**Background**

Quarries, scrap yards and demolition firms move pallets of tools and samples over ground that cuts rubber belts to pieces. Builders of field robots want the same base under their own equipment. Both need a low radio-controlled carrier on steel link tracks, with a flat deck. We expect to sell 150 a year.

Our works is a general metal shop that saws, cuts, folds, welds, turns, mills and paints. Within reach are foundries, forges, heat treaters, moulders of plastic and rubber, gear cutters, printers, electronics assemblers and the usual catalogue dealers.

**Goals**

- Carry 200 kg on a deck that supports a whole Euro pallet, 1,200 x 800 mm.
- Climb a steady 12 degree slope laden, start and hold on it, and turn on the spot on firm ground.
- Reach at least 2.5 km/h, and drive laden on the level for an hour on one charge.
- Stop and hold when a button on the machine or on the handset is pressed, or when the radio signal is lost.
- Let the user stop, switch and charge it with a pallet aboard.
- Let a damaged track be opened and closed on site with hand tools.

**Constraints**

- Pass a 900 mm gate; no longer than 1,400 mm at any track setting.
- Deck no higher than 500 mm, for loading by hand.
- No more than 260 kg unladen, for the users' tail lifts.
- 48 V supply, to suit the users' chargers, and 1.6 kW of drive power.
- Outdoor use in rain, mud and sharp stone.
- Works cost of about 3,500 euros.

**Design reasoning**

**What the ground asks of it**

I size everything at the mass limit: 260 kg and 200 kg of load make 460 kg, or 4,510 N. With a rolling resistance of 0.1, a 12 degree slope takes 4,510 x (0.208 + 0.098) = 1,380 N, or 690 N a track. Standing on one stone, a track puts half the weight on a single roller. Doubled for the drop off the stone, that is 4.5 kN.

**Tracks under the deck, batteries between them**

Tracks outside an 800 deck would make it 1,100 wide, too much for the gate. So the 150 wide tracks run under the deck, flush with its sides.

Standing batteries above the tracks and under the deck's frame would be too high. The sprockets' links reach 266, and floor, tray, mat, battery, terminals and deck add 246, which makes 512. Between the tracks the batteries stand low, and the deck comes out at 410.

**Turning the drive through a right angle**

The sprocket's effective radius is 11 x 57 / 2π = 100 mm, so the slope takes 69 N m a side. In-line gearmotors don't fit: motor and brake are 182 long, and only 202 lies between the machine's middle and the gearbox plate. A worm reducer with a hollow output lets each 800 W motor lie lengthwise, 63 above the sprocket's axis.

The ratio is settled from both sides. At 1:50, 3,000 rpm gives 2.3 km/h, too slow. At 1:30, 2.5 N m and 70 % efficiency give 53 N m, too weak. 1:40 gives 70 N m and 2.8 km/h.

From rest the worm passes only about 45 %, so peak motor torque starts each track with 90 N m. The rollers bear on average 135 from the middle, and the tracks are 650 apart. At a sideways friction of 0.6, turning on the spot takes 0.6 x 4,510 x 135 / 650 = 562 N a track, and rolling resistance adds 226 N. Together that is 79 N m. The reducer is rated at 160 N m, above the 140 peak.

The worm can't be driven backwards, so with a plain worm a dead carrier would move only with its tracks opened. Each worm's free end therefore stands 30 out of its case, behind the drive end plate, and has a hex of 16 across flats, like the M10 bolts. To wind a laden carrier's track by hand takes 79 / (40 x 0.45) = 4.4 N m, and the closed brake adds 4. That makes 8.4 N m, or 42 N on a 200 mm ratchet. A turn moves the track 627 / 40 = 16 mm, so the master hinge is never more than about 84 turns from its place behind the sprocket. The main breaker must be off meanwhile, and where the carrier has no room to swing round, both tracks are wound in turn.

**A track that a tooth can enter**

A toothed plate in the track's middle needs a window on each hinge line, so every hinge has two short pins instead of one long one. The 12 mm teeth run in 16 mm windows. The guide horns meet the rollers after 1.5 mm, before a tooth touches the side of its window.

At 92 links a machine, we need 13,800 a year. Investment casting in 42CrMo4 gives knuckles, horns, ribs and windows in one piece, and the pin holes are then drilled and reamed. A welded link would have six knuckles and two horns to jig and weld each time.

One hinge in each track has slip-fit master pins held by spring pins, so a spanner, hex key, punch and hammer open it once the drive end plate is off.

**Rollers without springs**

Sprung bogies would add joints and cost for little gain at walking pace. Four rigid rollers a side carry the machine and one carries the upper run. Each is a pair of cast wheels outside the horns, on an axle in two sealed 6204 bearings. With the 4.5 kN on one wheel, 53 from the middle, the nearer bearing takes 4.5 x 88 / 70 = 5.7 kN, against a static rating of about 6.5.

The fork that carries the idler slides 70 mm, pushed by an M16 screw. Half a pitch is 28.5, so a worn track can lose a link.

**The overhung sprocket**

The sprocket stands 95 outside the middle of its flanged bearing. The track's slack has to do the work of a recoil spring, so the working sag is 33 and must not be set less. I estimate the pull at 4.1 kN when the laden machine stands on a stone; this is still to be tested.

If the shaft bears at the far end of the reducer's bore, the flanged bearing takes 4.1 x 239 / 144 = 6.8 kN, against about 7.8. In the 25 mm shaft, 4.1 kN x 95 gives 390 N m and 254 MPa, which calls for tempered 42CrMo4. The notch at its collar, with a fillet of 1, isn't in that sum.

**A frame of tube and plate**

At 150 a year, sawn tube and laser-cut plate welded in jigs need no dies or patterns, which serves the cost aim. Two 50 x 30 x 3 cross members carry the side beams and four posts. The stone's 4.5 kN on an outer wheel, 161.5 from the middle of a post, bends one with 727 N m, about 186 MPa of S235's 235. The reducers reach down to 82 above the floor, so the rails under them run below the cross members, with their undersides at 50.

The deck is a folded 2 mm sheet on 60 x 30 x 2 tube. If the whole 2,000 N stands along one side, each outer rib bends with 1,000 N x 152 mm = 152 N m, about 30 MPa. The bearing seats are bored after their housings are welded.

On a slope a loose load can slide off. Four eyes of 6 mm plate, welded to the outer faces of the deck's side rails 400 from the middle, therefore take the hooks of two straps over the load. At 12 degrees the load pulls downhill with 2,000 x 0.208 = 416 N. Even at a friction of only 0.1, 550 N in each strap holds it: 0.1 x (1,956 + 4 x 550) = 416 N. A sudden stop needs more, still to be worked out. The eyes end 32 above the highest link, and the manual has loose strap ends tied up, clear of the tracks.

The pieces' masses put the unladen carrier's centre about 45 from the middle, towards the drive end, and 190 above the floor. A 200 kg load centred 450 from the deck's middle on that side would put the common centre at (200 x 450 + 230 x 45) / 430 = 233, beyond the end rollers at 202.5, and the carrier would tip. So a sign 200 long is stuck to the middle of each painted side rail. The load's centre must lie between its ends and, as is printed on it, at most 500 above the deck. At that limit the common centre is 71 from the middle and 525 high. With the drive end downhill on the 12 degree slope, it bears at 71 + 525 x 0.213 = 183, inside the rollers. The 20 left allow only 9.81 x 20 / 525 = 0.37 m/s² of starting uphill or braking downhill. The motor controller is therefore to be set to take 3 s to full speed, which is 0.78 / 3 = 0.26 m/s². A sudden stop can still rock the carrier beyond the end rollers, on to the drive end plate's foot or the idlers, downhill and, above 9.81 x 131 / 525 = 2.4 m/s², on the level too. How far has to be worked out before release, then tested; if it is too far, the load's height must be limited further.

**Power, stopping and cables**

Four 12 V, 20 Ah sealed lead batteries give 960 Wh. Laden on the level, the tracks need 451 N x 0.78 m/s = 350 W, or about 630 W from the battery at 70 % for the worm and 80 % for the motor. Brakes and contactor take 45 W more. A lithium pack would be lighter, but the mass limit doesn't need it and the cost aim speaks against it.

The stop button and the receiver's stop relay lie in series in the supply of contactor and brakes, so both work without the interface board's software. A lost signal opens the same relay. On the slope each motor shaft has to be held with 47 / 40 = 1.2 N m, even without worm friction; the brake gives 4.

Apart from motors, brakes and handset, all electrics sit in a welded tub with a sealed lid. Two vents, one low and one high, carry off the batteries' gas. Motor cables leave through two glands and stay clear of the tracks; none crosses a moving joint. The controls are on the tub's end wall, behind a window in the end plate, where a pallet doesn't cover them.

**Order of assembly and service**

Each side beam is welded to its bearing housings and bored; then the whole frame is welded and painted. Rollers, idlers and drives follow, then the tracks, each pinned to an open chain on the bench and closed behind its sprocket. The tub is screwed down and wired from above. The deck is lowered on to the posts and bolted from outside, over the tracks, and the end plates go on last. To reach the batteries, the end plates' top screws, the deck and the lid must come off.

**Check against the brief**

- Pallet deck: met, 1,200 x 800.
- Payload of 200 kg: met by calculation in deck, cross members and rollers, with the load's centre near the deck's middle; the sprocket's load on a stone is to be tested. Fatigue at the cross members' welds and the shaft's collar has to be worked out before release.
- Slope: 69 of 70 N m by calculation at the mass limit. That is too thin a margin on an assumed worm efficiency to call it met; to be tested. If it fails, sprockets of 10 teeth would need 63 N m and still give 2.6 km/h. Starting, with 90 N m, and holding are met by calculation.
- Turning on the spot: met by calculation for a centred load on firm ground, 79 of 90 N m; to be tested. In deep soil the whole track bears, and a turn has to be begun on the move.
- Speed: met, 2.8 of at least 2.5 km/h.
- An hour's driving: about 1.4 hours by calculation from the batteries' full rated charge; to be tested.
- Stopping by button, handset or lost signal: provided in the circuit; to be tested.
- Controls and charging with a pallet aboard: met, through the 350 x 150 window below the deck.
- Track opened with hand tools: met while the master hinge stands behind the sprocket. If a motor or its supply fails with the hinge elsewhere, met by calculation: the hex on the worm brings it there with 8.4 N m. If the track or its reducer is jammed with the hinge on the upper run or the idler, not met: the inner pin is 64 long and the tub only 52 away. Each track must get a second master hinge half-way round, so that one is always clear of both. With the hinge elsewhere, to be tested.
- Width: met, 807 of 900 over the pin heads.
- Length: met, about 1,250 of 1,400 with the idlers fully out.
- Deck height: met, 410 of 500.
- Mass: estimated at 230 kg from the pieces' volumes and catalogue masses, within the limit; to be weighed.
- 48 V and 1.6 kW: met, four 12 V batteries in series and two 800 W motors.
- Rain, mud and stone: to be tested.
- Cost: not costed. Lead batteries, catalogue drives and a frame without dies serve it, but quotes to set against the 3,500 euros are needed before release.

These weak spots stay open. The drive end plate's foot is 42 above the floor and 397 beyond the last roller, so it grounds at a sudden change of grade of about 6 degrees. To pass straight from the level to 12 degrees, foot and frame there must end 397 x 0.213 = 85 above the floor, unless the buyer, still to be asked, has gentler approaches. With its tracks opened on a slope, the carrier rolls away, so the manual must have it roped to a fixed point uphill before a track is opened there. The deck has no fixing holes; users drill their own, unless the buyer names a pattern.

design.py (build123d, millimetres) builds the pieces and their assembly, and ends with product, the parts list, where each made piece names the folder of its shop programs. Its other words: bodies: what moves as one, the first standing still; joins: how the copies of a body hold; joints: a tree, each at 0 in the pose drawn; stops: copies that meet at the end of a range; couples: gears, screws, belts and cables; followers: pushed along until they touch; rolls: how it runs on the floor; cables: drawn only; order: each copy with the way it comes from, and how far; show: about six seconds of the product at work; along: threaded on before the wire is fixed; carries: the load of its use; yearly: how many are made in a year; spec: the ratings, loads, sizes and flows of such a product; drives: what moves each axis; tools: tool points with their payload. Part 1 of 4:

FILE: design.py
"""Radio-controlled carrier on steel link tracks, with a flat deck. x across, y from the drive end to the idler end, z up."""

import math

from build123d import *


# Deck and end plates
DECK_L, DECK_W, DECK_TOP = 1200, 800, 410
DECK_T, DECK_LIP = 2, 12  # sheet, and depth of its folded edge
DECK_TUBE = (30, 60, 2)  # width, height, wall
DECK_PLAY = 1.5  # between the folded edge and the welded frame, all round
DECK_FRAME_L, DECK_FRAME_W = DECK_L - 2 * (DECK_T + DECK_PLAY), DECK_W - 2 * (DECK_T + DECK_PLAY)
DECK_FRAME_Z = DECK_TOP - DECK_T - DECK_TUBE[1] / 2
DECK_UNDER = DECK_TOP - DECK_T - DECK_TUBE[1]
EYE_W, EYE_LAP, EYE_DROP, EYE_HOLE, EYE_HOLE_DOWN, EYE_Y = 60, 40, 50, 24, 32, 400  # lashing eyes: they lap the side rails by 40 and hang 50 below them
SIGN = (200, 30, 1)  # its ends mark how far from the deck's middle a load's centre may lie
END_Y = DECK_FRAME_L / 2  # both ends of the frame
RIVET_NUT_HOLE, RIVET_NUT_HEAD, RIVET_NUT_RISE, RIVET_NUT_DEEP = 7, 7.9, 0.6, (6.4, 11.9)  # M5; the end plates bear on their heads
COVER_Y = END_Y + RIVET_NUT_RISE  # inner faces of the end plates
SHEET_T, THIN_T = 2, 1.2
SEAM = 0.5
ARM_TIP_Z, ARM_ROOT_Z, STEM_W, STEM_Z = 325, 300, 460, 42  # the drive end's low foot allows a sudden change of grade of 6 degrees
PANEL_LIFT = 25  # foot, foot screws and end member stand so much higher at the leading end
PANEL_WINDOW, PANEL_WINDOW_Z = (350, 150, 15), 240  # width, height and corner of the opening before the controls
TOP_SCREWS_X, TOP_SCREW_Z = (-382, -135, 135, 382), 382
FOOT_SCREWS_X, FOOT_SCREW_Z = (-180, 180), 70
COVER_HOLE, FLOOR_HOLE = 6, 8.5  # for M5; the floor's holes clear the rivet nuts' heads

# Track
TRACK_X, TRACK_W, PITCH = 325, 150, 57
GROUSER, KNUCKLE_R, PAD_T = 15, 6, 3  # grouser tip and inner face from the pin's axis
GROUSER_TIP, GROUSER_ROOT = (2, 6.5), (1, 8.5)  # from the pin towards the link's middle
HINGE_GAP, KNUCKLE_PLAY = 7, 0.4
WINDOW_W, WINDOW_L, BRIDGE_T = 16, 26, 6  # opening for a tooth, 2 wider on each side, and the bridge that it pushes on
KNUCKLE_IN, KNUCKLE_OUT = 25.5, 58  # where the long knuckle begins and ends
GROUSERS_SHORT, GROUSER_LONG = ((12, 23), (60, 75)), (28, 55)
RIB_X, RIB_W, EDGE_RIB_W, RIB_H = 27, 4, 3, 6
HORN_X, HORN_H, HORN_BASE, HORN_TIP = 33, 21, (7, 26), (4, 6)  # 1.5 inside the rollers, which so guide the track before a tooth does
PAD_HOLE_X, PAD_HOLE, CAST_FILLET = 49, 8, 1
PIN_HOLE, PIN_D, PIN_L, PIN_KNURL_D, PIN_KNURL_L = 6.1, 5.9, 64, 6.18, 14  # the knurl is drawn at its mean diameter
PIN_HEAD_D, PIN_HEAD_H, PIN_NECK_D, PIN_NECK_H = 10, 2, 7, 1.5  # a puller's claw goes round the neck
MASTER_PLAY = 0.2  # a master pin's neck stands off the knuckle
COTTER_X, COTTER_LEAN, COTTER_HOLE = 70, 8, 2.2  # its spring pin lies outside the rollers and leans clear of the grouser; the hole for that in the master pin
TOP_RUN_Z, TOP_RUN, SAG_LINKS = 241, 17, 6  # links of the upper run, and those that sag from the sprocket
FLOOR_RUN, FLOOR_END_Y = 17, 463
WRAP = 3  # links seated on the sprocket, on the idler, and hanging below each
HANG_SPROCKET, HANG_IDLER = -86, -109  # heading of the first hanging link

# Sprocket and its shaft
SPROCKET_Y, SPROCKET_Z, TEETH, TOOTH_PHASE = -490, 150, 11, 87
PITCH_R = PITCH / 2 / math.sin(math.pi / TEETH)
ROOT_R = PITCH_R * math.cos(math.pi / TEETH) - KNUCKLE_R - 0.1
SPROCKET_T, TOOTH_R, TOOTH_RISE = 12, 6.5, 2
TIP_R = PITCH_R + TOOTH_RISE + TOOTH_R
TOOTH_W, KNEE, FLANK, ROOT_FILLET = 21.4, 3, 4, 2.5  # the driving flank starts KNEE below the pins, at a pressure angle of 20
TOOTH_BEVEL = 2.5  # leads the tips into the windows
SPROCKET_PCD, SPROCKET_BOLTS, SPROCKET_WINDOW, SPROCKET_WINDOW_R = 70, 6, 32, 64
HUB_D, HUB_FLANGE_D, HUB_FLANGE_T, HUB_X = 50, 88, 12, 307
DISC_X, DISC_D, DISC_HOLE, DISC_HOLE_R, DISC_PHASE = 365, 180, 32, 60, 42
SCALLOP_R, SCALLOP = 40, 3
END_WASHER_D = 40  # on the inner end of the shaft
SHAFT_D, SHAFT_FIT, SHAFT_COLLAR_D = 25, 0.02, 32  # h7 in a 25 H7 bore
SHAFT_FILLET = 1  # between bearing seat and collar, the largest that a UC205 takes
HUB_SHIM_D, HUB_SHIM_T = 35, 2  # DIN 988, chosen from 1 to 3 to line the sprocket up with the rollers
KEY_W, KEY_H, KEY_L, KEY_SUNK, KEYWAY_HUB = 8, 7, 50, 4, 3.3  # DIN 6885 A
END_THREAD_L, END_DRILL_L = 22, 28  # M10 in shaft and axle ends
LEAD_IN = 0.5
PLATE_T, THICK_T, MOUNT_T = 6, 10, 12

# Rollers and idler
ROLLER_D, ROLLER_W, ROLLER_IN = 104, 30, 38  # ROLLER_IN: inner rim face from the track's middle
ROLLER_PITCH, ROLLERS = 135, 4
ROLLERS_Y = [(k - (ROLLERS - 1) / 2) * ROLLER_PITCH for k in range(ROLLERS)]
ROLLER_Z = GROUSER + KNUCKLE_R + ROLLER_D / 2
CARRIER_Z = TOP_RUN_Z - KNUCKLE_R - ROLLER_D / 2
RIM_T, WEB_T, WEB_Z, DISH_R, WHEEL_DRAFT, TREAD_R = 4, 4.5, 4, 6, 3, 2
WHEEL_HUB_D, WHEEL_HUB_L, WHEEL_BOSS_D = 36, 20, 27
BEARING_D, BEARING_OD, BEARING_W, BEARING_RING = 20, 47, 14, 28.6  # 6204
HOUSING_D, HOUSING_L, HOUSING_BORE = 54, 84, 41
AXLE_COLLAR_D, AXLE_END_D = 25, 19.96
ROLLER_SEAT_D, ROLLER_JOURNAL_D = 47.01, 20.01  # 47 H7 and 20 k5: the axle turns, so only the inner rings are tight
IDLER_SEAT_D, IDLER_JOURNAL_D = 46.98, 19.99  # 47 N7 and 20 g6: the hub turns, so only the outer rings are tight
END_FLOAT = 0.2  # behind each outer ring, so that the axle bolts load no ball
SEAT_L = BEARING_W + END_FLOAT
SADDLE_X, SADDLE_W, SADDLE_WRAP = 10, 80, 12
IDLER_Y, IDLER_Z, IDLER_D = 480, 139, 184
IDLER_IN = 21.5  # inner faces of its two discs, which run 2 inside the horns
IDLER_HOLES, IDLER_HOLE, IDLER_HOLE_R = 5, 38, 59
SHIM_D, SHIM_T = 28, 2  # DIN 988

# Frame
BEAM, BEAM_L, BEAM_Z = (50, 50, 2.5), 620, 125
BEAM_UNDER, BEAM_TOP = BEAM_Z - BEAM[1] / 2, BEAM_Z + BEAM[1] / 2
BEAM_END = BEAM_L / 2
BEAM_DRAIN = 10  # in its underside, between the open end and the slide
CROSS = (50, 30, 3)
SKID_L, SKID_SOLE, SKID_T, SKID_NOSE, SKID_R = 100, 44, 25, 4, 20  # between the horns, under each end of a cross member
SKID_H = HORN_H + 5  # a stone lifts the links against the skid while their horns are still 5 below the cross member
CROSS_Y, CROSS_Z, CROSS_L = BEAM_END - CROSS[0] / 2, BEAM_UNDER - CROSS[1] / 2, 2 * TRACK_X + BEAM[0]
RAIL = (50, 25, 2.5)  # rails, end members and posts
DRIVE_RAIL, BEARER = (50, 20, 2.5), (25, 25, 2)  # beside the feet of the gearbox plates and under the batteries
FRAME_X = 204  # outer faces of the rails
MOUNT_X = 202  # inner faces of the gearbox plates
RAIL_X, RAIL_TOP = FRAME_X - RAIL[0] / 2, BEAM_UNDER + RAIL[1]
FRAME_UNDER, END_MEMBER_Z = BEAM_UNDER - CROSS[1] - DRIVE_RAIL[1], BEAM_UNDER - RAIL[0] / 2
RAIL_L, DRIVE_RAIL_L = BEAM_END + END_Y - RAIL[1], END_Y - RAIL[1] - BEAM_END + CROSS[0]
POST_L, POST_X = DECK_UNDER - BEAM_UNDER, FRAME_X + RAIL[1] / 2
TAB_W, TAB_H, TAB_PITCH, TAB_BOLT_DOWN, HANGER_H = 50, 50, 22, 30, 95  # the deck is bolted from outside, over the tracks
TAB_X = FRAME_X + RAIL[1]
TAB_LEAD, HANGER_HOLE = 4, 12  # the tabs' chamfer leads the hangers in, and their M8 bolts float 2 each way
DECK_SHIM_T, DECK_SHIM_H, DECK_SHIM_SLOT = 2, 40, 9  # fills the gap between tab and hanger; chosen from 1 to 3 thick
HANGER_X = TAB_X + MOUNT_T + DECK_SHIM_T
NOSE_R, PLATE_FOOT_R, GUSSET_Y, GUSSET_H = 62, 20, -410, 75  # gearbox plate

# Tensioner
FORK_Y, FORK_W, FORK_H, FORK_NOSE_R, FORK_SLOT = 335, 100, 100, 27, 20.3
HORN_NOTCH = (16, HORN_H + 4)  # two in the fork's back let the horns of a sagging upper run pass
SLIDE, SLIDE_L = (45, 45, 3), 240  # painted, and packed with grease
SLIDE_FACED = BEAM[0] - 2 * BEAM[2] - 1  # 1 under the beam's bore, as measured on each lot of tube
# The track is drawn slack; 19 further out it has its working sag of 33, which is not to be set less. Without one link it is 9 back from as drawn.
TENSION_BACK, TENSION_OUT = 25, 45
TENSION_Z, TENSION_L, TENSION_PITCH = 177, 140, 2  # M16, high enough for an open spanner
LUG_Y, LUG_L, LUG_W = 255, 40, 45  # square bar that stands on both side walls of the beam

# Worm reducer, size 63, 1:40
RATIO, CENTRES = 40, 63
REDUCER_FACE, REDUCER_R, REDUCER_COVER, REDUCER_BOSS_D = 56, 68, 44, 110
REDUCER_X = MOUNT_X - REDUCER_FACE
REDUCER_PILOT_D, REDUCER_PILOT, REDUCER_PCD, HOLLOW_L, HOLLOW_D = 80, 3, 95, 120, 40  # side face of an RV 063: spigot 80 h8, M8 on 95
RECESS_D, RECESS, PLATE_BORE = REDUCER_PILOT_D + 0.1, REDUCER_PILOT + 0.5, 50  # for that spigot and the shaft, in the gearbox plates
COVER_SCREWS, COVER_SCREW_R = 10, 62
WORM_D, WORM_BARREL_D, WORM_NOSE, INPUT_Y = 26, 64, 56, 95
WORM_END_D, WORM_END, WORM_HEX, WORM_HEX_L = 19, 30, 16, 20  # the worm's free end outside the case, with a hex to wind a dead track by hand
# Brushless motor with a 110 flange
MOTOR_W, MOTOR_L, MOTOR_FLANGE_T, MOTOR_PCD, MOTOR_SPIGOT_D, MOTOR_SPIGOT = 110, 140, 10, 130, 95, 3
MOTOR_SHAFT_D, MOTOR_SHAFT_L, STATOR_D, ROTOR_D, STACK_L = 19, 40, 96, 54, 80
MOTOR_BOLT = MOTOR_PCD / math.sqrt(2)
MOTOR_BOX, MOTOR_BOX_AT = (44, 16, 30), 118  # lead box on top
MOTOR_Y, MOTOR_Z = SPROCKET_Y + INPUT_Y, SPROCKET_Z + CENTRES

# Central box: a seam-welded tub between the posts, with a sealed lid
FLOOR_TOP = RAIL_TOP + SHEET_T
POST_GAP = 3
BOX_X, BOX_TOP = 198, 335
BULKHEAD_Y, PANEL_Y = -125, 545  # outer faces of its end walls; the controls lie behind the end plate and the tracks' nose
WALL_FLANGE = 30  # folded outward along the top of each end wall
BOX_REAR, BOX_FRONT = BULKHEAD_Y + SHEET_T - WALL_FLANGE, 590  # floor and sides run on past the end walls
BOX_L, BOX_Y, WALL_W = BOX_FRONT - BOX_REAR, (BOX_FRONT + BOX_REAR) / 2, 2 * (BOX_X - THIN_T)
LID_PLAY, LID_SKIRT, LID_GAP = 2.5, 15, 4
LID_W, LID_L, LID_TOP = 2 * (BOX_X + LID_PLAY + THIN_T), BOX_L + 2 * (LID_PLAY + THIN_T), BOX_TOP + LID_GAP + THIN_T
LID_SCREWS_X, LID_SCREW_OUT, LID_STANDOFF_D = (-150, 0, 150), 20, 7.1  # M5, in standoffs that set the gap
SEAL_W, SEAL_T = 10, 6  # foam, squeezed by a third
GLAND_X, GLAND_Z, GLAND_D, GLAND_THREAD_L, GLAND_H = 164, 165, 32, 9, 35
GLAND_FLATS, GLAND_NUT_FLATS, GLAND_NUT_H = 36, 41, 7
MOTOR_CABLE_D, SIGNAL_CABLE_D = 11, 4
BUNDLE = ((MOTOR_CABLE_D, 0, -3.3), (SIGNAL_CABLE_D, -2.6, 5.5), (SIGNAL_CABLE_D, 2.6, 5.5))  # motor, Hall and brake cable in a gland or clip: diameter, outward, up
VENTS_Z = (GLAND_Z, 295)  # in the sheltered bulkhead: air enters low and carries the batteries' gas out high
VENT_D, VENT_BORE, VENT_DEEP, VENT_NUT_FLATS, VENT_NUT_H = 40, 30, 16, 50, 7  # M40 x 1.5
VENT_FLANGE, VENT_CAP, VENT_WALL, VENT_CHIMNEY, VENT_SKIRT = (48, 3), (60, 21), 2, 10, 6  # diameters and heights; chimney and skirt end so far from the wall
PLATE_W, PLATE_NEAR, PLATE_FAR, SPACER_D, SPACER_H = 388, 258, 538, 15, 5  # equipment plate, and the spacers under it
PLATE_UNDER = FLOOR_TOP + SPACER_H
PLATE_TOP = PLATE_UNDER + SHEET_T
FLOOR_SCREWS_Y, PLATE_SCREWS_Y, CLIP_Y = (-100, 200), (280, 505), 115
LEAD_CLIP_Y, LEAD_Z = 230, 300  # the battery leads' clips hang on weld studs, so that the sides have no holes
BATTERY, BATTERIES, TERMINAL_X, TERMINAL_Y, TERMINAL_H = (77, 181, 170), 4, 19, 76, 8  # 12 V 20 Ah
TRAY_H, TRAY_PLAY, MAT_T, MAT_GAP = 20, 2.5, 3, 1.5
TRAY_PAD = (150, 15)  # rubber strips on its walls take up the batteries' tolerance
TRAY_W, TRAY_L = BATTERIES * BATTERY[0] + 2 * (TRAY_PLAY + THIN_T), BATTERY[1] + 2 * (TRAY_PLAY + THIN_T)
BATTERY_Z = FLOOR_TOP + THIN_T + MAT_T
BATTERY_TOP = BATTERY_Z + BATTERY[2]
BATTERIES_X = [(k - (BATTERIES - 1) / 2) * BATTERY[0] for k in range(BATTERIES)]
BAR, BAR_L, BAR_HOLE_Y, BARS_Y, ROD_L, ROD_SUNK = (25, 25, 3), 384, 14, (-40, 40), 205, 13
BATTERY_FUSE, BATTERY_FUSE_Y = (24, 44, 20), 38  # its case, and the middle of that from the plus post

# Electrics on the equipment plate: place, size of the case, spacing of its screws
CONTROLLER_AT, CONTROLLER, CONTROLLER_SCREWS = (0, 340), (200, 110, 55), (216, 80)
CONTACTOR_AT, CONTACTOR, CONTACTOR_SCREWS = (125, 470), (44, 44, 62), (0, 62)
CONVERTER_AT, CONVERTER, CONVERTER_SCREWS = (58, 470), (58, 64, 30), (0, 80)
RECEIVER_AT, RECEIVER, RECEIVER_SCREWS = (-125, 470), (36, 50, 18), (0, 66)
EAR_T, EAR, EAR_HOLE, UNIT_NUT_HOLE, STANDOFF_D, STANDOFF_L = 2, 16, 4.5, 5.4, 4.2, 12
MOTOR_PLUG_X, HALL_PLUG_X, POWER_STUD_X, PLUG_Z = 75, 45, 16, 28
BOARD_AT, BOARD, BOARD_SCREWS, BOARD_HOLE = (-40, 465), (100, 80, 1.6), (90, 70), 3.2
BOARD_PLUGS = {"receiver": (-28, 26), "stop": (10, 26), "coil": (30, 26), "link": (-29, -26), "left brake": (-10, -26), "right brake": (10, -26), "supply": (30, -26)}
BOARD_PLUG_H, BOARD_CORNER = 9, 3
# Control panel, the box's leading wall: x and z of each part
STOP_AT, KEY_AT, GAUGE_AT, BREAKER_AT = (-130, 265), (-55, 265), (20, 265), (125, 265)
SOCKET_AT, AERIAL_AT, FUSES_AT = (60, 205), (-125, 195), ((-40, 205), (10, 205))
BUTTON_HOLE, KEY_NOTCH, GAUGE_D, SOCKET_HOLE, AERIAL_D, FUSE_D = 22.3, (3.2, 12.95), 52, 20.2, 6.35, 12
BREAKER, BREAKER_SCREWS, BREAKER_WINDOW = (26, 64, 48), 52, (17, 36)

HANDSET, HANDSET_AT, HANDSET_TURN, HANDSET_SEAM = (56, 175, 36), (133, 500), -22, 22
STOP_KEY_D, STOP_KEY_Y = 24, 65

UP = (Align.CENTER, Align.CENTER, Align.MIN)
DOWN = (Align.CENTER, Align.CENTER, Align.MAX)
SIDES = (-1, 1)  # left, right

# Flanged bearing unit UCF205
FLANGE_BEARING_UNIT_A = 95  # side of the flange
FLANGE_BEARING_UNIT_W = 68  # hub diameter at the flange
FLANGE_BEARING_UNIT_E = 70  # bolt spacing
FLANGE_BEARING_UNIT_HOLE = 12  # bolt hole
FLANGE_BEARING_UNIT_G = 14  # flange thickness
FLANGE_BEARING_UNIT_HUB = 27  # height of the housing
FLANGE_BEARING_UNIT_I = 16  # height of the bearing's middle
FLANGE_BEARING_UNIT_BORE = 25  # shaft diameter
FLANGE_BEARING_UNIT_CORNER = 1.5  # round at both ends of the bore
FLANGE_BEARING_UNIT_SEAT = 52  # ball seat of the insert
FLANGE_BEARING_UNIT_B = 34.1  # inner ring's length
FLANGE_BEARING_UNIT_SHORT = 14.3  # inner ring from the middle to its short end
FLANGE_BEARING_UNIT_BO = 17  # insert's outer ring width
FLANGE_BEARING_UNIT_RIM = 33.7  # inner ring's outside
FLANGE_BEARING_UNIT_GRUB = 6  # two grub screws, 120 degrees apart
FLANGE_BEARING_UNIT_KEY = 3  # hexagon key for them
FLANGE_BEARING_UNIT_END = 5  # grub screws from the long end

# Spring-applied brake
SPRING_BRAKE_OD = 87  # coil body's diameter
SPRING_BRAKE_L = 42.3  # length from the mounting face
SPRING_BRAKE_PCD = 72  # circle of the three mounting screws
SPRING_BRAKE_HOLE = 4.3  # hole for a mounting screw
SPRING_BRAKE_SLEEVE = 8  # diameter of the spacer sleeves round the screws
SPRING_BRAKE_FLANGE = 6  # thickness of the steel flange on z = 0
SPRING_BRAKE_DISC = 6  # friction disc's thickness
SPRING_BRAKE_PLATE = 5  # armature plate's thickness
SPRING_BRAKE_GAP = 0.2  # air gap when braked
SPRING_BRAKE_BORE = 14  # hub's bore, H7
SPRING_BRAKE_KEY = 5  # keyway's width
SPRING_BRAKE_KH = 2.3  # keyway's depth in the hub
SPRING_BRAKE_HUB = 24  # hub's outer diameter
SPRING_BRAKE_HL = 18  # hub's length
SPRING_BRAKE_WIRE = 1.6  # lead's outer diameter
SPRING_BRAKE_SEAL = 1.5  # thickness of the rubber ring over disc and air gap

# Spring pin ISO 8752
SPRING_PIN_D = 2  # nominal diameter: that of the drilled hole
SPRING_PIN_L = 10  # length
SPRING_PIN_WALL = 0.4  # wall thickness
SPRING_PIN_CHAMFER = 0.45  # length of the tapered ends
SPRING_PIN_SLOT = 0.24  # slot width, fitted

# Weld stud ISO 13918
WELD_STUD_M = 5  # thread, major diameter
WELD_STUD_PITCH = 0.8  # thread pitch
WELD_STUD_L = 12  # length from the sheet, flange included
WELD_STUD_FLANGE = 6.5  # flange diameter
WELD_STUD_H = 1  # flange thickness, 0.7 to 1.4

# Stop button
EMERGENCY_STOP_D = 22  # threaded body in the hole
EMERGENCY_STOP_COLLAR = 29.5  # collar diameter
EMERGENCY_STOP_COLLAR_H = 11  # collar height
EMERGENCY_STOP_HEAD = 40  # mushroom head diameter
EMERGENCY_STOP_HEAD_H = 19  # head height
EMERGENCY_STOP_RISE = 39  # head's top above the panel
EMERGENCY_STOP_TRAVEL = 5  # travel to the latch
EMERGENCY_STOP_PANEL = 2  # panel thickness that it is drawn for
EMERGENCY_STOP_MAX_PANEL = 5  # thickest panel
EMERGENCY_STOP_NUT = 29  # fixing ring diameter
EMERGENCY_STOP_NUT_H = 6  # fixing ring height
EMERGENCY_STOP_DEEP = 47  # depth behind the panel's front
EMERGENCY_STOP_BLOCK_W = 10  # width of one contact block
EMERGENCY_STOP_BLOCK_L = 38  # length of the contact blocks
EMERGENCY_STOP_BLOCKS = 2  # contact blocks side by side
EMERGENCY_STOP_SCREW = 5.5  # head of a terminal screw, turned from behind

# Key switch
KEY_SELECTOR_SWITCH_BEZEL = 30  # bezel diameter
KEY_SELECTOR_SWITCH_RIM = 9  # bezel height above the panel
KEY_SELECTOR_SWITCH_FACE = 19  # diameter of the turning part in the bezel
KEY_SELECTOR_SWITCH_TALL = 42  # highest point above the panel
KEY_SELECTOR_SWITCH_DRAWN = 45
KEY_SELECTOR_SWITCH_PANEL = 2  # panel thickness that the nut is drawn for
KEY_SELECTOR_SWITCH_BLOCKS = 1  # contact blocks, side by side
KEY_SELECTOR_SWITCH_DEPTH = 45  # depth behind the panel's front, without wires

# Charging socket GX20
CIRCULAR_GX_RING = 2  # pins on the circle
CIRCULAR_GX_PC = 11  # pins' circle
CIRCULAR_GX_PIND = 2.5  # pin diameter
CIRCULAR_GX_THREAD = 20  # thread, pitch 1 mm
CIRCULAR_GX_FRONT = 13  # from the panel's back to the front end
CIRCULAR_GX_FLANGE = 24  # flange diameter
CIRCULAR_GX_FT = 2.5  # flange thickness
CIRCULAR_GX_REAR = 20  # diameter behind the flange
CIRCULAR_GX_BACK = 8.5  # from the panel's back to the insert's end
CIRCULAR_GX_CUP = 5  # length of the solder cups
CIRCULAR_GX_L = 26.5  # length overall
CIRCULAR_GX_INSIDE = 17  # bore for the plug
CIRCULAR_GX_NUT = 23  # nut across flats
CIRCULAR_GX_NUTT = 2  # nut thickness
CAP_D, CAP_THREAD_L, CAP_T = 24, 8, 1.5  # screw cap over the live pins

# Cable clips. Each size: diameter held, from its axis to the screw and to the legs' end, straight rubber, and how far the rubber goes round
BUNDLE_CLIP, LEAD_CLIP = (18, 15, 21, 7.5, 297), (6, 11.5, 17.5, 4, 275)
P_CLIP_W = 12  # width of the steel band
P_CLIP_T = 0.8  # thickness of the band
P_CLIP_LINER = 1.5  # thickness of the rubber under the band
P_CLIP_BEND = 1.5  # inner radius of the upper leg's bend
P_CLIP_HOLE = 5.3  # screw hole
P_CLIP_WIDE = 14.4  # width over the rubber


def polar(centre, radius, degrees):
    return (centre[0] + radius * math.cos(math.radians(degrees)), centre[1] + radius * math.sin(math.radians(degrees)))


def heading(a, b):
    return math.degrees(math.atan2(b[1] - a[1], b[0] - a[0]))


def meet(a, ra, b, rb, side):
    """The point ra from a and rb from b, left (1) or right (-1) of the way from a to b."""
    d = math.dist(a, b)
    return polar(a, ra, heading(a, b) + side * math.degrees(math.acos((ra * ra + d * d - rb * rb) / (2 * ra * d))))


def tangent(point, radius, side):
    """Where a line from the point touches a circle about the origin."""
    return polar((0, 0), radius, heading((0, 0), point) + side * math.degrees(math.acos(radius / math.hypot(*point))))


def grid(spacing):
    """Two or four screw places about the origin."""
    return sorted({(i * spacing[0] / 2, j * spacing[1] / 2) for i in SIDES for j in SIDES})


def tube_radius(section):
    return 1.5 * section[2]


def tube(section, length):
    """Cold-formed steel tube along x, about the origin."""
    w, h, wall = section
    with BuildPart() as cut:
        with BuildSketch(Plane.YZ):
            RectangleRounded(w, h, tube_radius(section))
            RectangleRounded(w - 2 * wall, h - 2 * wall, tube_radius(section) - wall, mode=Mode.SUBTRACT)
        extrude(amount=length / 2, both=True)
    return cut.part


def turned(profile):
    """A solid of revolution about z from (radius, z) corners."""
    with BuildPart() as part:
        with BuildSketch(Plane.XZ):
            with BuildLine():
                Polyline(*profile, close=True)
            make_face()
        revolve(axis=Axis.Z)
    return part.part


def end_thread():
    """The M10 hole of a shaft end, going down from z = 0."""
    point = 4.25 / math.tan(math.radians(70))
    return turned([(0, 0), (5, 0), (5, -END_THREAD_L), (4.25, -END_THREAD_L), (4.25, -END_DRILL_L), (0, -END_DRILL_L - point)])


# Track


def link_casting():
    """Hinges along x at y = 0 and y = PITCH; the wheels run on +z."""
    half, pad = TRACK_W / 2, KNUCKLE_R - PAD_T
    short = ((WINDOW_W / 2, KNUCKLE_IN), (KNUCKLE_OUT, half))
    long = ((KNUCKLE_IN + KNUCKLE_PLAY, KNUCKLE_OUT - KNUCKLE_PLAY),)
    with BuildPart() as link:
        with BuildSketch(Plane.XY.offset(pad)):  # pad
            with Locations(((WINDOW_W / 2 + half) / 2, PITCH / 2)):
                Rectangle(half - WINDOW_W / 2, PITCH - 2 * HINGE_GAP)
            with Locations((PAD_HOLE_X, PITCH / 2)):
                Circle(PAD_HOLE / 2, mode=Mode.SUBTRACT)
        extrude(amount=PAD_T)
        with BuildSketch(Plane.YZ) as bridge:  # the sprocket's teeth push on its ends
            with Locations((PITCH / 2, KNUCKLE_R - BRIDGE_T / 2)):
                Rectangle(PITCH - WINDOW_L, BRIDGE_T)
            fillet(bridge.vertices().group_by(Axis.Y)[-1], BRIDGE_T / 2)
        extrude(amount=RIB_X)
        for pin, way, knuckles, grousers in ((0, 1, short, GROUSERS_SHORT), (PITCH, -1, long, (GROUSER_LONG,))):
            for a, b in knuckles:
                with BuildSketch(Plane.YZ.offset(a)):
                    with Locations((pin, 0)):
                        Circle(KNUCKLE_R)
                    with Locations((pin + way * GROUSER_ROOT[1] / 2, 0)):
                        Rectangle(GROUSER_ROOT[1], 2 * KNUCKLE_R)
                extrude(amount=b - a)
            for a, b in grousers:
                with BuildSketch(Plane.YZ.offset(a)):
                    corners = [(GROUSER_ROOT[0], -KNUCKLE_R), (GROUSER_TIP[0], -GROUSER), (GROUSER_TIP[1], -GROUSER), (GROUSER_ROOT[1], -KNUCKLE_R)]
                    Polygon(*[(pin + way * y, z) for y, z in corners[::way]], align=None)
                extrude(amount=b - a)
        for x, width in ((RIB_X, RIB_W), (half - EDGE_RIB_W / 2, EDGE_RIB_W)):  # ribs against side slip
            with Locations((x, PITCH / 2, pad)):
                Box(width, PITCH - 2 * HINGE_GAP, RIB_H, align=DOWN)
        for z, size in ((KNUCKLE_R, HORN_BASE), (KNUCKLE_R + HORN_H, HORN_TIP)):  # guide horn
            with BuildSketch(Plane.XY.offset(z)):
                with Locations((HORN_X, PITCH / 2)):
                    Rectangle(*size)
        loft()
        inner = [e for e in link.edges().filter_by(GeomType.LINE) if e.length > HORN_BASE[0] - 1 and HINGE_GAP < e.center().Y < PITCH - HINGE_GAP and e.center().X > WINDOW_W / 2 + 1]
        fillet([e for e in inner if abs(e.center().Z - pad) < 0.01 and e.length > 10], CAST_FILLET)
        fillet([e for e in inner if abs(e.center().Z - KNUCKLE_R) < 0.01 and abs(e.center().X - HORN_X) < HORN_BASE[0]], CAST_FILLET)
        fillet(link.edges().filter_by(Axis.Y).sort_by_distance((RIB_X - RIB_W / 2, PITCH / 2, KNUCKLE_R - BRIDGE_T))[0], CAST_FILLET)
        mirror(about=Plane.YZ)
    return link.part


def make_track_link():
    with BuildPart() as link:
        add(link_casting())
        with Locations((0, 0, 0), (0, PITCH, 0)):
            Cylinder(PIN_HOLE / 2, TRACK_W, rotation=(0, 90, 0), mode=Mode.SUBTRACT)
    return link.part


COTTER_PLACES = [Location((s * COTTER_X, 0, 0), (-COTTER_LEAN, 0, 0)) for s in SIDES]
COTTER_Z = COTTER_X - TRACK_W / 2 - MASTER_PLAY  # along the master pin


def make_master_link():
    """The same casting, cross-drilled for the spring pins of the hinge at which the track is opened."""
    with BuildPart() as link:
        add(make_track_link())
        with Locations(*COTTER_PLACES):
            Cylinder(SPRING_PIN_D / 2, 3 * KNUCKLE_R, mode=Mode.SUBTRACT)
    return link.part


def plain_pin():
    with BuildPart() as pin:
        Cylinder(PIN_D / 2, PIN_L, align=DOWN)
        chamfer(pin.edges().sort_by(Axis.Z)[0], LEAD_IN)
        Cylinder(PIN_NECK_D / 2, PIN_NECK_H, align=UP)
        with Locations((0, 0, PIN_NECK_H)):
            Cylinder(PIN_HEAD_D / 2, PIN_HEAD_H, align=UP)
        chamfer(pin.edges().sort_by(Axis.Z)[-1], LEAD_IN)
    return pin.part


def make_track_pin():
    """Harder than the link, so that its knurl bites into the outer knuckle; the long knuckle of the next link turns on the shank."""
    with BuildPart() as pin:
        add(plain_pin())
        Cylinder(PIN_KNURL_D / 2, PIN_KNURL_L, align=DOWN)
    return pin.part


def make_master_pin():
    """Slides in by hand, and comes out again once its spring pin is punched through."""
    with BuildPart() as pin:
        add(plain_pin())
        with Locations((0, 0, COTTER_Z)):
            Cylinder(COTTER_HOLE / 2, PIN_HEAD_D, rotation=(90, 0, 0), mode=Mode.SUBTRACT)
    return pin.part


def track_pins():
    """(y, z) of every hinge: from the floor at the drive end along the floor, round the idler and back over the sprocket."""
    seated = [polar((SPROCKET_Y, SPROCKET_Z), PITCH_R, TOOTH_PHASE + k * 360 / TEETH) for k in range(WRAP + 1)]
    upper = [seated[0]]
    for k in range(TOP_RUN):
        drop = (seated[0][1] - TOP_RUN_Z) / SAG_LINKS * (k < SAG_LINKS)
        upper.append((upper[-1][0] + math.sqrt(PITCH**2 - drop**2), upper[-1][1] - drop))
    for _ in range(WRAP):
        upper.append(meet(upper[-1], PITCH, (IDLER_Y, IDLER_Z), math.hypot(IDLER_D / 2 + KNUCKLE_R, PITCH / 2), 1))
    floor = [(FLOOR_END_Y - k * PITCH, GROUSER) for k in range(FLOOR_RUN, -1, -1)]
    front, rear = polar(upper[-1], PITCH, HANG_IDLER), polar(seated[-1], PITCH, HANG_SPROCKET)
    return [*floor, meet(floor[-1], PITCH, front, PITCH, -1), front, *upper[::-1], *seated[1:], rear, meet(rear, PITCH, floor[0], PITCH, -1)]


# Sprocket and shaft

HUB_L = DISC_X - HUB_X  # the end bolt clamps disc and hub against the shaft's collar
HUB_FLANGE_Z = TRACK_X + SPROCKET_T / 2 - HUB_X
SHAFT_X = REDUCER_X - HOLLOW_L / 2 - 0.5  # the inner end stands out of the reducer, so that its bolt loads no bearing; collar and grub screws locate the shaft
SHAFT_L = HUB_X + HUB_L - 1.5 - SHAFT_X
SHAFT_COLLAR = (MOUNT_X + MOUNT_T + FLANGE_BEARING_UNIT_I - FLANGE_BEARING_UNIT_SHORT + FLANGE_BEARING_UNIT_B - SHAFT_X, HUB_X - HUB_SHIM_T - SHAFT_X)
SPROCKET_HOLES = [polar((0, 0), SPROCKET_PCD / 2, k * 360 / SPROCKET_BOLTS) for k in range(SPROCKET_BOLTS)]
SHAFT_KEYS = (REDUCER_X - SHAFT_X, HUB_X + HUB_L / 2 - 1 - SHAFT_X)


def sprocket_blank():
    tip, knee = PITCH_R + TOOTH_RISE, (TOOTH_W / 2, PITCH_R - KNEE)
    x, y = tangent((knee[0], knee[1] - tip), TOOTH_R, 1)
    shoulder, foot = (x, tip + y), polar(knee, 2 * TOOTH_R, FLANK - 90)
    with BuildSketch() as tooth:
        with BuildLine():
            ThreePointArc(shoulder, (0, TIP_R), (-x, shoulder[1]))
            Polyline(*[(-x, y) for x, y in (shoulder, knee, foot)], foot, knee, shoulder)
        make_face()
        fillet([v for v in tooth.vertices() if abs(v.Y - knee[1]) < 0.01], TOOTH_R)
    with BuildPart() as sprocket:
        with BuildSketch() as outline:
            Circle(ROOT_R)
            with PolarLocations(0, TEETH):
                add(tooth.sketch)
            fillet([v for v in outline.vertices() if abs(math.hypot(v.X, v.Y) - ROOT_R) < 0.01 and any(e.geom_type == GeomType.LINE and e.distance_to(v) < 0.01 for e in outline.edges())], ROOT_FILLET)
            Circle(HUB_D / 2 + 0.15, mode=Mode.SUBTRACT)
            with PolarLocations(SPROCKET_PCD / 2, SPROCKET_BOLTS):
                Circle(4.5, mode=Mode.SUBTRACT)
            with PolarLocations(SPROCKET_WINDOW_R, SPROCKET_BOLTS, 180 / SPROCKET_BOLTS):
                Circle(SPROCKET_WINDOW / 2, mode=Mode.SUBTRACT)
        extrude(amount=SPROCKET_T)
    return sprocket.part


def make_sprocket():
    flat, over = TIP_R - TOOTH_BEVEL, TOOTH_BEVEL + 1
    with BuildPart() as sprocket:
        add(sprocket_blank())
        add(turned([(0, 0), (flat, 0), (flat + over, over), (flat + over, SPROCKET_T - over), (flat, SPROCKET_T), (0, SPROCKET_T)]), mode=Mode.INTERSECT)
    return sprocket.part


def make_sprocket_hub():
    with BuildPart() as hub:
        Cylinder(HUB_D / 2, HUB_L, align=UP)
        with Locations((0, 0, HUB_FLANGE_Z)):
            Cylinder(HUB_FLANGE_D / 2, HUB_FLANGE_T, align=UP)
        Cylinder(SHAFT_D / 2, HUB_L, align=UP, mode=Mode.SUBTRACT)
        ends = hub.edges().filter_by(GeomType.CIRCLE).group_by(Axis.Z)
        chamfer(ends[0] + ends[-1], LEAD_IN)
        Box(KEY_W, SHAFT_D / 2 + KEYWAY_HUB, HUB_L, align=(Align.CENTER, Align.MIN, Align.MIN), mode=Mode.SUBTRACT)
        with PolarLocations(SPROCKET_PCD / 2, SPROCKET_BOLTS):
            Cylinder(4, HUB_L, align=UP, mode=Mode.SUBTRACT)  # M8
    return hub.part


def make_sprocket_disc():
    """Keeps stones out of the teeth and carries the links' outer halves if the track tips."""
    with BuildPart() as disc:
        with BuildSketch():
            Circle(DISC_D / 2)
            with PolarLocations(DISC_D / 2 + SCALLOP_R - SCALLOP, TEETH, TOOTH_PHASE - DISC_PHASE):
                Circle(SCALLOP_R, mode=Mode.SUBTRACT)
            with PolarLocations(DISC_HOLE_R, 2):
                Circle(DISC_HOLE / 2, mode=Mode.SUBTRACT)
            Circle(5.15, mode=Mode.SUBTRACT)
        extrude(amount=PLATE_T)
    return disc.part


def make_end_washer():
    with BuildPart() as washer:
        with BuildSketch():
            Circle(END_WASHER_D / 2)
            Circle(5.5, mode=Mode.SUBTRACT)
        extrude(amount=PLATE_T)
    return washer.part


def make_drive_shaft():
    with BuildPart() as shaft:
        Cylinder((SHAFT_D - SHAFT_FIT) / 2, SHAFT_L, align=UP)
        chamfer(shaft.edges().filter_by(GeomType.CIRCLE), 2 * LEAD_IN)
        with Locations((0, 0, SHAFT_COLLAR[0])):
            Cylinder(SHAFT_COLLAR_D / 2, SHAFT_COLLAR[1] - SHAFT_COLLAR[0], align=UP)
        fillet([e for e in shaft.edges().filter_by(GeomType.CIRCLE) if abs(e.arc_center.Z - SHAFT_COLLAR[0]) < 0.01 and e.radius < SHAFT_D / 2], SHAFT_FILLET)
        with BuildSketch(Plane.XZ.offset(KEY_SUNK - SHAFT_D / 2)):
            with Locations(*[(0, z) for z in SHAFT_KEYS]):
                SlotOverall(KEY_L, KEY_W, rotation=90)
        extrude(amount=-KEY_H, mode=Mode.SUBTRACT)
        with Locations(Location((0, 0, SHAFT_L)), Location((0, 0, 0), (180, 0, 0))):
            add(end_thread(), mode=Mode.SUBTRACT)
    return shaft.part


# Rollers, idler and tensioner

RIM_Z = ROLLER_IN - HOUSING_L / 2  # the rim's inner face, from the face that bears on the inner ring
AXLE_COLLAR_L, AXLE_SEAT_L = HOUSING_L - 2 * BEARING_W, HOUSING_L - 1
ROLLER_AXLE_L = HOUSING_L + 2 * (WHEEL_HUB_L - 1)
IDLER_AXLE_L = FORK_W - 2


def wheel_profile(stock=0.0):
    """Half section of a roller wheel; stock lies on the faces that are turned."""
    slope, rim = math.tan(math.radians(WHEEL_DRAFT)), ROLLER_D / 2 - RIM_T
    back, front, web = RIM_Z - stock, RIM_Z + ROLLER_W + stock, WEB_Z + WEB_T
    outer, hub, boss = ROLLER_D / 2 + stock, WHEEL_HUB_D / 2, WHEEL_BOSS_D / 2
    with BuildSketch(Plane.XZ) as half:
        with BuildLine():
            Polyline(
                (0, -stock), (boss - stock * slope, -stock), (boss + WEB_Z * slope, WEB_Z),
                (rim - (WEB_Z - RIM_Z) * slope, WEB_Z), (rim + stock * slope, back), (outer, back), (outer + stock / 2, WEB_Z), (outer, front),
                (rim + stock * slope, front), (rim - (front - stock - web) * slope, web), (hub + (WHEEL_HUB_L - web) * slope, web),
                (hub - stock * slope, WHEEL_HUB_L + stock), (0, WHEEL_HUB_L + stock), close=True,
            )
        make_face()
        fillet([v for v in half.vertices() if abs(v.Y - web) < 0.01], DISH_R)
        fillet([v for v in half.vertices() if abs(v.Y - WEB_Z) < 0.01 and v.X < rim], DISH_R / 2)
    return half.sketch


def make_roller_wheel():
    with BuildPart() as wheel:
        revolve(wheel_profile(), axis=Axis.Z)
        Cylinder(BEARING_D / 2, WHEEL_HUB_L, align=UP, mode=Mode.SUBTRACT)
        rounds = wheel.edges().filter_by(GeomType.CIRCLE)
        fillet([e for e in rounds if e.is_closed and abs(e.radius - ROLLER_D / 2) < 0.01], TREAD_R)
        chamfer([e for e in wheel.edges().filter_by(GeomType.CIRCLE) if abs(e.radius - BEARING_D / 2) < 0.01], LEAD_IN)
    return wheel.part


def bearing_sleeve(seat):
    """Its seats are bored after welding."""
    with BuildPart() as sleeve:
        Cylinder(HOUSING_D / 2, HOUSING_L)
        with Locations(*[(0, 0, s * (HOUSING_L - SEAT_L) / 2) for s in SIDES]):
            Cylinder(seat / 2, SEAT_L, mode=Mode.SUBTRACT)
        ends = sleeve.edges().filter_by(GeomType.CIRCLE).group_by(Axis.Z)
        chamfer(ends[0] + ends[-1], LEAD_IN)
        Cylinder(HOUSING_BORE / 2, HOUSING_L, mode=Mode.SUBTRACT)
    return sleeve.part


def make_bearing_housing():
    return bearing_sleeve(ROLLER_SEAT_D)


def make_idler_hub():
    return bearing_sleeve(IDLER_SEAT_D)


def axle(length, journal):
    with BuildPart() as part:
        Cylinder(AXLE_END_D / 2, length)
        chamfer(part.edges().filter_by(GeomType.CIRCLE), LEAD_IN)
        Cylinder(journal / 2, AXLE_SEAT_L)
        Cylinder(AXLE_COLLAR_D / 2, AXLE_COLLAR_L)
        with Locations(Location((0, 0, length / 2)), Location((0, 0, -length / 2), (180, 0, 0))):
            add(end_thread(), mode=Mode.SUBTRACT)
    return part.part


def make_roller_axle():
    return axle(ROLLER_AXLE_L, ROLLER_JOURNAL_D)


def make_idler_axle():
    return axle(IDLER_AXLE_L, IDLER_JOURNAL_D)


def make_carrier_saddle():
    """Stands on the beam and holds a bearing housing, whose axis is the origin."""
    cradle, foot = HOUSING_D / 2 + 4, BEAM_TOP - CARRIER_Z
    with BuildPart() as saddle:
        with BuildSketch() as outline:
            Polygon((-SADDLE_W / 2, foot), (SADDLE_W / 2, foot), (cradle, SADDLE_WRAP), (-cradle, SADDLE_WRAP), align=None)
            fillet(outline.vertices().group_by(Axis.Y)[-1], 3)
            Circle(HOUSING_D / 2 + 0.1, mode=Mode.SUBTRACT)
        extrude(amount=PLATE_T)
    return saddle.part


def make_idler_disc():
    with BuildPart() as disc:
        with BuildSketch():
            Circle(IDLER_D / 2)
            Circle(HOUSING_D / 2 + 0.1, mode=Mode.SUBTRACT)
            with PolarLocations(IDLER_HOLE_R, IDLER_HOLES):
                Circle(IDLER_HOLE / 2, mode=Mode.SUBTRACT)
        extrude(amount=PLATE_T)
    return disc.part


def make_fork_back():
    with BuildPart() as back:
        with BuildSketch():
            RectangleRounded(FORK_W, FORK_H, 1)
            with Locations(*[(s * HORN_X, FORK_H / 2) for s in SIDES]):
                RectangleRounded(HORN_NOTCH[0], 2 * HORN_NOTCH[1], 5, mode=Mode.SUBTRACT)
            with Locations((0, BEAM_Z - IDLER_Z)):
                Circle(5, mode=Mode.SUBTRACT)  # vents and drains the slide
        extrude(amount=THICK_T)
    return back.part


def make_fork_arm():
    """About the idler's axis; the track holds the axle at the bottom of the slot."""
    root = (FORK_Y + THICK_T - IDLER_Y, FORK_H / 2)
    nose = tangent(root, FORK_NOSE_R, -1)
    with BuildPart() as arm:
        with BuildSketch() as outline:
            with BuildLine():
                Polyline(nose, root, (root[0], -root[1]), (nose[0], -nose[1]))
                ThreePointArc((nose[0], -nose[1]), (FORK_NOSE_R, 0), nose)
            make_face()
            with Locations((FORK_NOSE_R, 0)):
                SlotCenterToCenter(2 * FORK_NOSE_R, FORK_SLOT, mode=Mode.SUBTRACT)
            fillet(outline.vertices().group_by(Axis.X)[-1], 2)
        extrude(amount=PLATE_T)
    return arm.part


def make_fork_slide():
    with BuildPart() as slide:
        add(tube(SLIDE, SLIDE_L))
        Box(SLIDE_L, SLIDE_FACED, SLIDE_FACED, mode=Mode.INTERSECT)  # faced to run in the side beam
    return slide.part


def make_tension_lug():
    with BuildPart() as lug:
        Box(LUG_W, LUG_W, LUG_L, align=(Align.CENTER, Align.MIN, Align.MIN))
        with Locations((0, TENSION_Z - BEAM_TOP)):
            Cylinder(8, LUG_L, align=UP, mode=Mode.SUBTRACT)  # M16
    return lug.part


# Frame


def make_side_beam():
    with BuildPart() as beam:
        add(tube(BEAM, BEAM_L))
        with Locations((0, 0, -BEAM[1] / 2)):
            Cylinder(BEAM_DRAIN / 2, BEAM[2], align=UP, mode=Mode.SUBTRACT)
    return beam.part


def make_track_skid():
    """Hangs from y = 0, with a ramp at each end."""
    right = [(SKID_SOLE / 2, -SKID_H), (SKID_L / 2, -SKID_NOSE), (SKID_L / 2, 0)]
    with BuildPart() as skid:
        with BuildSketch() as outline:
            Polygon(*right, *[(-x, y) for x, y in right[::-1]], align=None)
            fillet(outline.vertices().group_by(Axis.Y)[0], SKID_R)
        extrude(amount=SKID_T)
    return skid.part


def make_cross_member():
    return tube(CROSS, CROSS_L)


def make_drive_rail():
    return tube(DRIVE_RAIL, DRIVE_RAIL_L)


BEARER_L = 2 * (FRAME_X - RAIL[0])


def make_battery_bearer():
    return tube(BEARER, BEARER_L)


def pierced_tube(section, length, holes):
    """A tube with holes for rivet nuts in its upper wall."""
    with BuildPart() as part:
        add(tube(section, length))
        with Locations(*[(x, y, section[1] / 2) for x, y in holes]):
            Cylinder(RIVET_NUT_HOLE / 2, section[2], align=DOWN, mode=Mode.SUBTRACT)
    return part.part


RAIL_Y, RAIL_NUTS_Y = RAIL_L / 2 - BEAM_END, sorted((*FLOOR_SCREWS_Y, CLIP_Y, *BARS_Y, *PLATE_SCREWS_Y))
RAIL_HOLES = [(y - RAIL_Y, 0) for y in RAIL_NUTS_Y]
END_MEMBER_HOLES = [(x, FOOT_SCREW_Z - END_MEMBER_Z) for x in FOOT_SCREWS_X]
POST_HOLES = [(12 - POST_L / 2, 0)]  # a drain, left open


def make_rail():
    return pierced_tube(RAIL, RAIL_L, RAIL_HOLES)


def make_end_member():
    return pierced_tube(RAIL, 2 * FRAME_X, END_MEMBER_HOLES)


def make_post():
    return pierced_tube(RAIL, POST_L, POST_HOLES)


TAB_BOLTS = [(s * TAB_PITCH / 2, -TAB_BOLT_DOWN) for s in SIDES]


def post_tab_blank():
    with BuildPart() as tab:
        Box(TAB_W, TAB_H, MOUNT_T, align=(Align.CENTER, Align.MAX, Align.MIN))
    return tab.part


def make_post_tab():
    with BuildPart() as tab:
        add(post_tab_blank())
        chamfer(tab.edges().filter_by(Axis.X).group_by(Axis.Z)[-1].sort_by(Axis.Y)[-1], TAB_LEAD)
        with Locations(*TAB_BOLTS):
            Cylinder(4, MOUNT_T, align=UP, mode=Mode.SUBTRACT)  # M8
    return tab.part


def gearbox_plate_blank():
    """About the sprocket's axis, x towards the cross member."""
    end, foot = -BEAM_END - SPROCKET_Y, FRAME_UNDER - SPROCKET_Z
    root = (end, RAIL_TOP - SPROCKET_Z)
    crown = tangent(root, NOSE_R, 1)
    with BuildPart() as plate:
        with BuildSketch() as outline:
            with BuildLine():
                Polyline((-NOSE_R, 0), (-NOSE_R, foot), (end, foot), root, crown)
                ThreePointArc(crown, (0, NOSE_R), (-NOSE_R, 0))
            make_face()
            fillet(outline.vertices().group_by(Axis.Y)[0].sort_by(Axis.X)[0], PLATE_FOOT_R)
            Circle(PLATE_BORE / 2, mode=Mode.SUBTRACT)
        extrude(amount=MOUNT_T)
    return plate.part


COUNTERSINK_D = 18  # ISO 10642 M8
REDUCER_SCREWS = [polar((0, 0), REDUCER_PCD / 2, a) for a in range(0, 360, 90)]
BEARING_BOLTS = grid((FLANGE_BEARING_UNIT_E, FLANGE_BEARING_UNIT_E))

def make_right_gearbox_plate():
    with BuildPart() as plate:
        add(gearbox_plate_blank())
        Cylinder(RECESS_D / 2, RECESS, align=UP, mode=Mode.SUBTRACT)
        with Locations((0, 0, MOUNT_T)):
            with Locations(*BEARING_BOLTS):
                Hole(5)  # M10, for a UCF205
            with Locations(*REDUCER_SCREWS):
                CounterSinkHole(4.25, COUNTERSINK_D / 2, counter_sink_angle=90)
    return plate.part


def make_left_gearbox_plate():
    with BuildPart() as plate:
        mirror(make_right_gearbox_plate(), about=Plane.YZ)
    return plate.part


def make_gearbox_gusset():
    with BuildPart() as gusset:
        with BuildSketch():
            Polygon((0, 0), (DRIVE_RAIL[0] - 5, 0), (DRIVE_RAIL[0] - 5, 8), (8, GUSSET_H), (0, GUSSET_H), align=None)
        extrude(amount=PLATE_T)
    return gusset.part


# Deck


def mitred_rail(length):
    """Its outer face looks to +y."""
    half, w = length / 2, DECK_TUBE[0]
    with BuildPart() as rail:
        add(tube(DECK_TUBE, length))
        with BuildSketch():
            Polygon((w - half, -w / 2), (half - w, -w / 2), (half, w / 2), (-half, w / 2), align=None)
        extrude(amount=DECK_TUBE[1], both=True, mode=Mode.INTERSECT)
    return rail.part


def make_deck_side_rail():
    return mitred_rail(DECK_FRAME_L)


def make_deck_end_rail():
    with BuildPart() as rail:
        add(mitred_rail(DECK_FRAME_W))
        with BuildSketch(Plane.XZ.offset(-DECK_TUBE[0] / 2)):
            with Locations(*[(x, TOP_SCREW_Z - DECK_FRAME_Z) for x in TOP_SCREWS_X]):
                Circle(RIVET_NUT_HOLE / 2)
        extrude(amount=DECK_TUBE[2], mode=Mode.SUBTRACT)
    return rail.part


RIB_L = DECK_FRAME_W - 2 * DECK_TUBE[0]
RIBS_Y = [k * CROSS_Y for k in (-1, 0, 1)]  # the outer ones lie on the posts


def make_deck_rib():
    return tube(DECK_TUBE, RIB_L)


def make_deck_hanger():
    """Forks round a rib; the rib rests on the post."""
    with BuildPart() as hanger:
        with BuildSketch():
            with Locations((0, HANGER_H / 2 - TAB_H)):
                RectangleRounded(TAB_W, HANGER_H, 4)
            Rectangle(DECK_TUBE[0] + SEAM, HANGER_H, align=(Align.CENTER, Align.MIN), mode=Mode.SUBTRACT)
            with Locations(*TAB_BOLTS):
                Circle(HANGER_HOLE / 2, mode=Mode.SUBTRACT)
        extrude(amount=PLATE_T)
    return hanger.part


def make_lashing_eye():
    """Lies on a side rail's outer face; y = 0 is the rail's underside, and a strap's hook goes in below it."""
    with BuildPart() as eye:
        with BuildSketch():
            with Locations((0, (EYE_LAP - EYE_DROP) / 2)):
                RectangleRounded(EYE_W, EYE_LAP + EYE_DROP, 10)
            with Locations((0, -EYE_HOLE_DOWN)):
                Circle(EYE_HOLE / 2, mode=Mode.SUBTRACT)
        extrude(amount=PLATE_T)
    return eye.part


def make_deck_shim():
    """Its slots let it slide up past the loose bolts."""
    with BuildPart() as shim:
        with BuildSketch():
            with Locations((0, DECK_SHIM_H / 2 - TAB_H)):
                RectangleRounded(TAB_W, DECK_SHIM_H, 2)
            with Locations(*[(x, y + DECK_SHIM_H / 2) for x, y in TAB_BOLTS]):
                SlotCenterToCenter(DECK_SHIM_H, DECK_SHIM_SLOT, rotation=90, mode=Mode.SUBTRACT)
        extrude(amount=DECK_SHIM_T)
    return shim.part


def pan(width, length, height, t):
    """A sheet on z = 0 with four edges folded up at an inside radius of t; the corners are relieved."""
    with BuildPart() as part:
        for plane, span, run in ((Plane.XZ, width, length), (Plane.YZ, length, width)):
            with BuildSketch(plane) as section:
                Rectangle(span, height, align=(Align.CENTER, Align.MIN))
                fillet(section.vertices().group_by(Axis.Y)[0], 2 * t)
                with Locations((0, t)):
                    Rectangle(span - 2 * t, height, align=(Align.CENTER, Align.MIN), mode=Mode.SUBTRACT)
                fillet([v for v in section.vertices() if abs(v.Y - t) < 0.01], t)
            extrude(amount=run / 2 - 2 * t, both=True)
    return part.part


def make_deck():
    return pan(DECK_W, DECK_L, DECK_LIP, DECK_T)


def end_screws(lift):
    return [(x, TOP_SCREW_Z) for x in TOP_SCREWS_X] + [(x, FOOT_SCREW_Z + lift) for x in FOOT_SCREWS_X]


def end_plate(lift):
    """x across and y up, as on the product."""
    top = DECK_TOP - DECK_LIP - SEAM
    right = [(STEM_W / 2, STEM_Z + lift), (STEM_W / 2, ARM_ROOT_Z), (DECK_W / 2, ARM_TIP_Z), (DECK_W / 2, top)]
    with BuildPart() as plate:
        with BuildSketch() as outline:
            Polygon(*right, *[(-x, z) for x, z in right[::-1]], align=None)
            fillet(outline.vertices(), 2)
            with Locations(*end_screws(lift)):
                Circle(COVER_HOLE / 2, mode=Mode.SUBTRACT)
        extrude(amount=SHEET_T)
    return plate.part


def make_drive_end_plate():
    return end_plate(0)


def make_panel_end_plate():
    with BuildPart() as plate:
        add(end_plate(PANEL_LIFT))
        with BuildSketch():
            with Locations((0, PANEL_WINDOW_Z)):
                RectangleRounded(*PANEL_WINDOW)
        extrude(amount=SHEET_T, mode=Mode.SUBTRACT)
    return plate.part


# Central box

UNIT_SCREWS = [(at[0] + x, at[1] + y) for at, spacing in ((CONTROLLER_AT, CONTROLLER_SCREWS), (CONTACTOR_AT, CONTACTOR_SCREWS), (CONVERTER_AT, CONVERTER_SCREWS), (RECEIVER_AT, RECEIVER_SCREWS)) for x, y in grid(spacing)]
STANDOFFS = [(BOARD_AT[0] + x, BOARD_AT[1] + y) for x, y in grid(BOARD_SCREWS)]
FLOOR_SCREWS = [(s * RAIL_X, y) for s in SIDES for y in FLOOR_SCREWS_Y]
PLATE_SCREWS = [(s * RAIL_X, y) for s in SIDES for y in PLATE_SCREWS_Y]
CLIP_SCREWS = [(s * RAIL_X, CLIP_Y) for s in SIDES]
RODS = [(s * RAIL_X, y) for y in BARS_Y for s in SIDES]
LID_SCREWS = [(x, y) for y in (BULKHEAD_Y - LID_SCREW_OUT, PANEL_Y + LID_SCREW_OUT) for x in LID_SCREWS_X]
LID_HOLES = [(x, BOX_Y - y) for x, y in LID_SCREWS]  # the lid lies upside down


def make_floor():
    """Its holes lie on the rails, and their washers are bedded in sealant."""
    with BuildPart() as floor:
        with BuildSketch():
            with Locations((0, BOX_Y)):
                RectangleRounded(2 * (FRAME_X - POST_GAP), BOX_L, 2)
            with Locations(*FLOOR_SCREWS, *CLIP_SCREWS, *RODS, *PLATE_SCREWS):
                Circle(FLOOR_HOLE / 2, mode=Mode.SUBTRACT)
        extrude(amount=SHEET_T)
    return floor.part


def make_equipment_plate():
    with BuildPart() as plate:
        with BuildSketch():
            with Locations((0, (PLATE_NEAR + PLATE_FAR) / 2)):
                RectangleRounded(PLATE_W, PLATE_FAR - PLATE_NEAR, 2)
            with Locations(*PLATE_SCREWS):
                Circle(COVER_HOLE / 2, mode=Mode.SUBTRACT)
            with Locations(*UNIT_SCREWS):
                Circle(UNIT_NUT_HOLE / 2, mode=Mode.SUBTRACT)
            with Locations(*STANDOFFS):
                Circle(STANDOFF_D / 2, mode=Mode.SUBTRACT)
        extrude(amount=SHEET_T)
    return plate.part


def make_box_side():
    """x runs along the product and y is its height."""
    with BuildPart() as side:
        with BuildSketch():
            with Locations((BOX_Y, FLOOR_TOP)):
                Rectangle(BOX_L, BOX_TOP - FLOOR_TOP, align=(Align.CENTER, Align.MIN))
        extrude(amount=THIN_T)
    return side.part


def end_wall():
    """Its inner face is z = 0 and y is its height; the flange carries the lid's seal and standoffs."""
    t, under = SHEET_T, BOX_TOP - SHEET_T
    with BuildPart() as wall:
        with BuildSketch(Plane.YZ) as section:
            Polygon((FLOOR_TOP, 0), (BOX_TOP, 0), (BOX_TOP, WALL_FLANGE), (under, WALL_FLANGE), (under, t), (FLOOR_TOP, t), align=None)
            fillet(section.vertices().sort_by_distance((BOX_TOP, 0))[0], 2 * t)
            fillet(section.vertices().sort_by_distance((under, t))[0], t)
        extrude(amount=WALL_W / 2, both=True)
        with Locations(*[(x, BOX_TOP, t + LID_SCREW_OUT) for x in LID_SCREWS_X]):
            Cylinder(LID_STANDOFF_D / 2, 4 * t, rotation=(90, 0, 0), mode=Mode.SUBTRACT)
    return wall.part
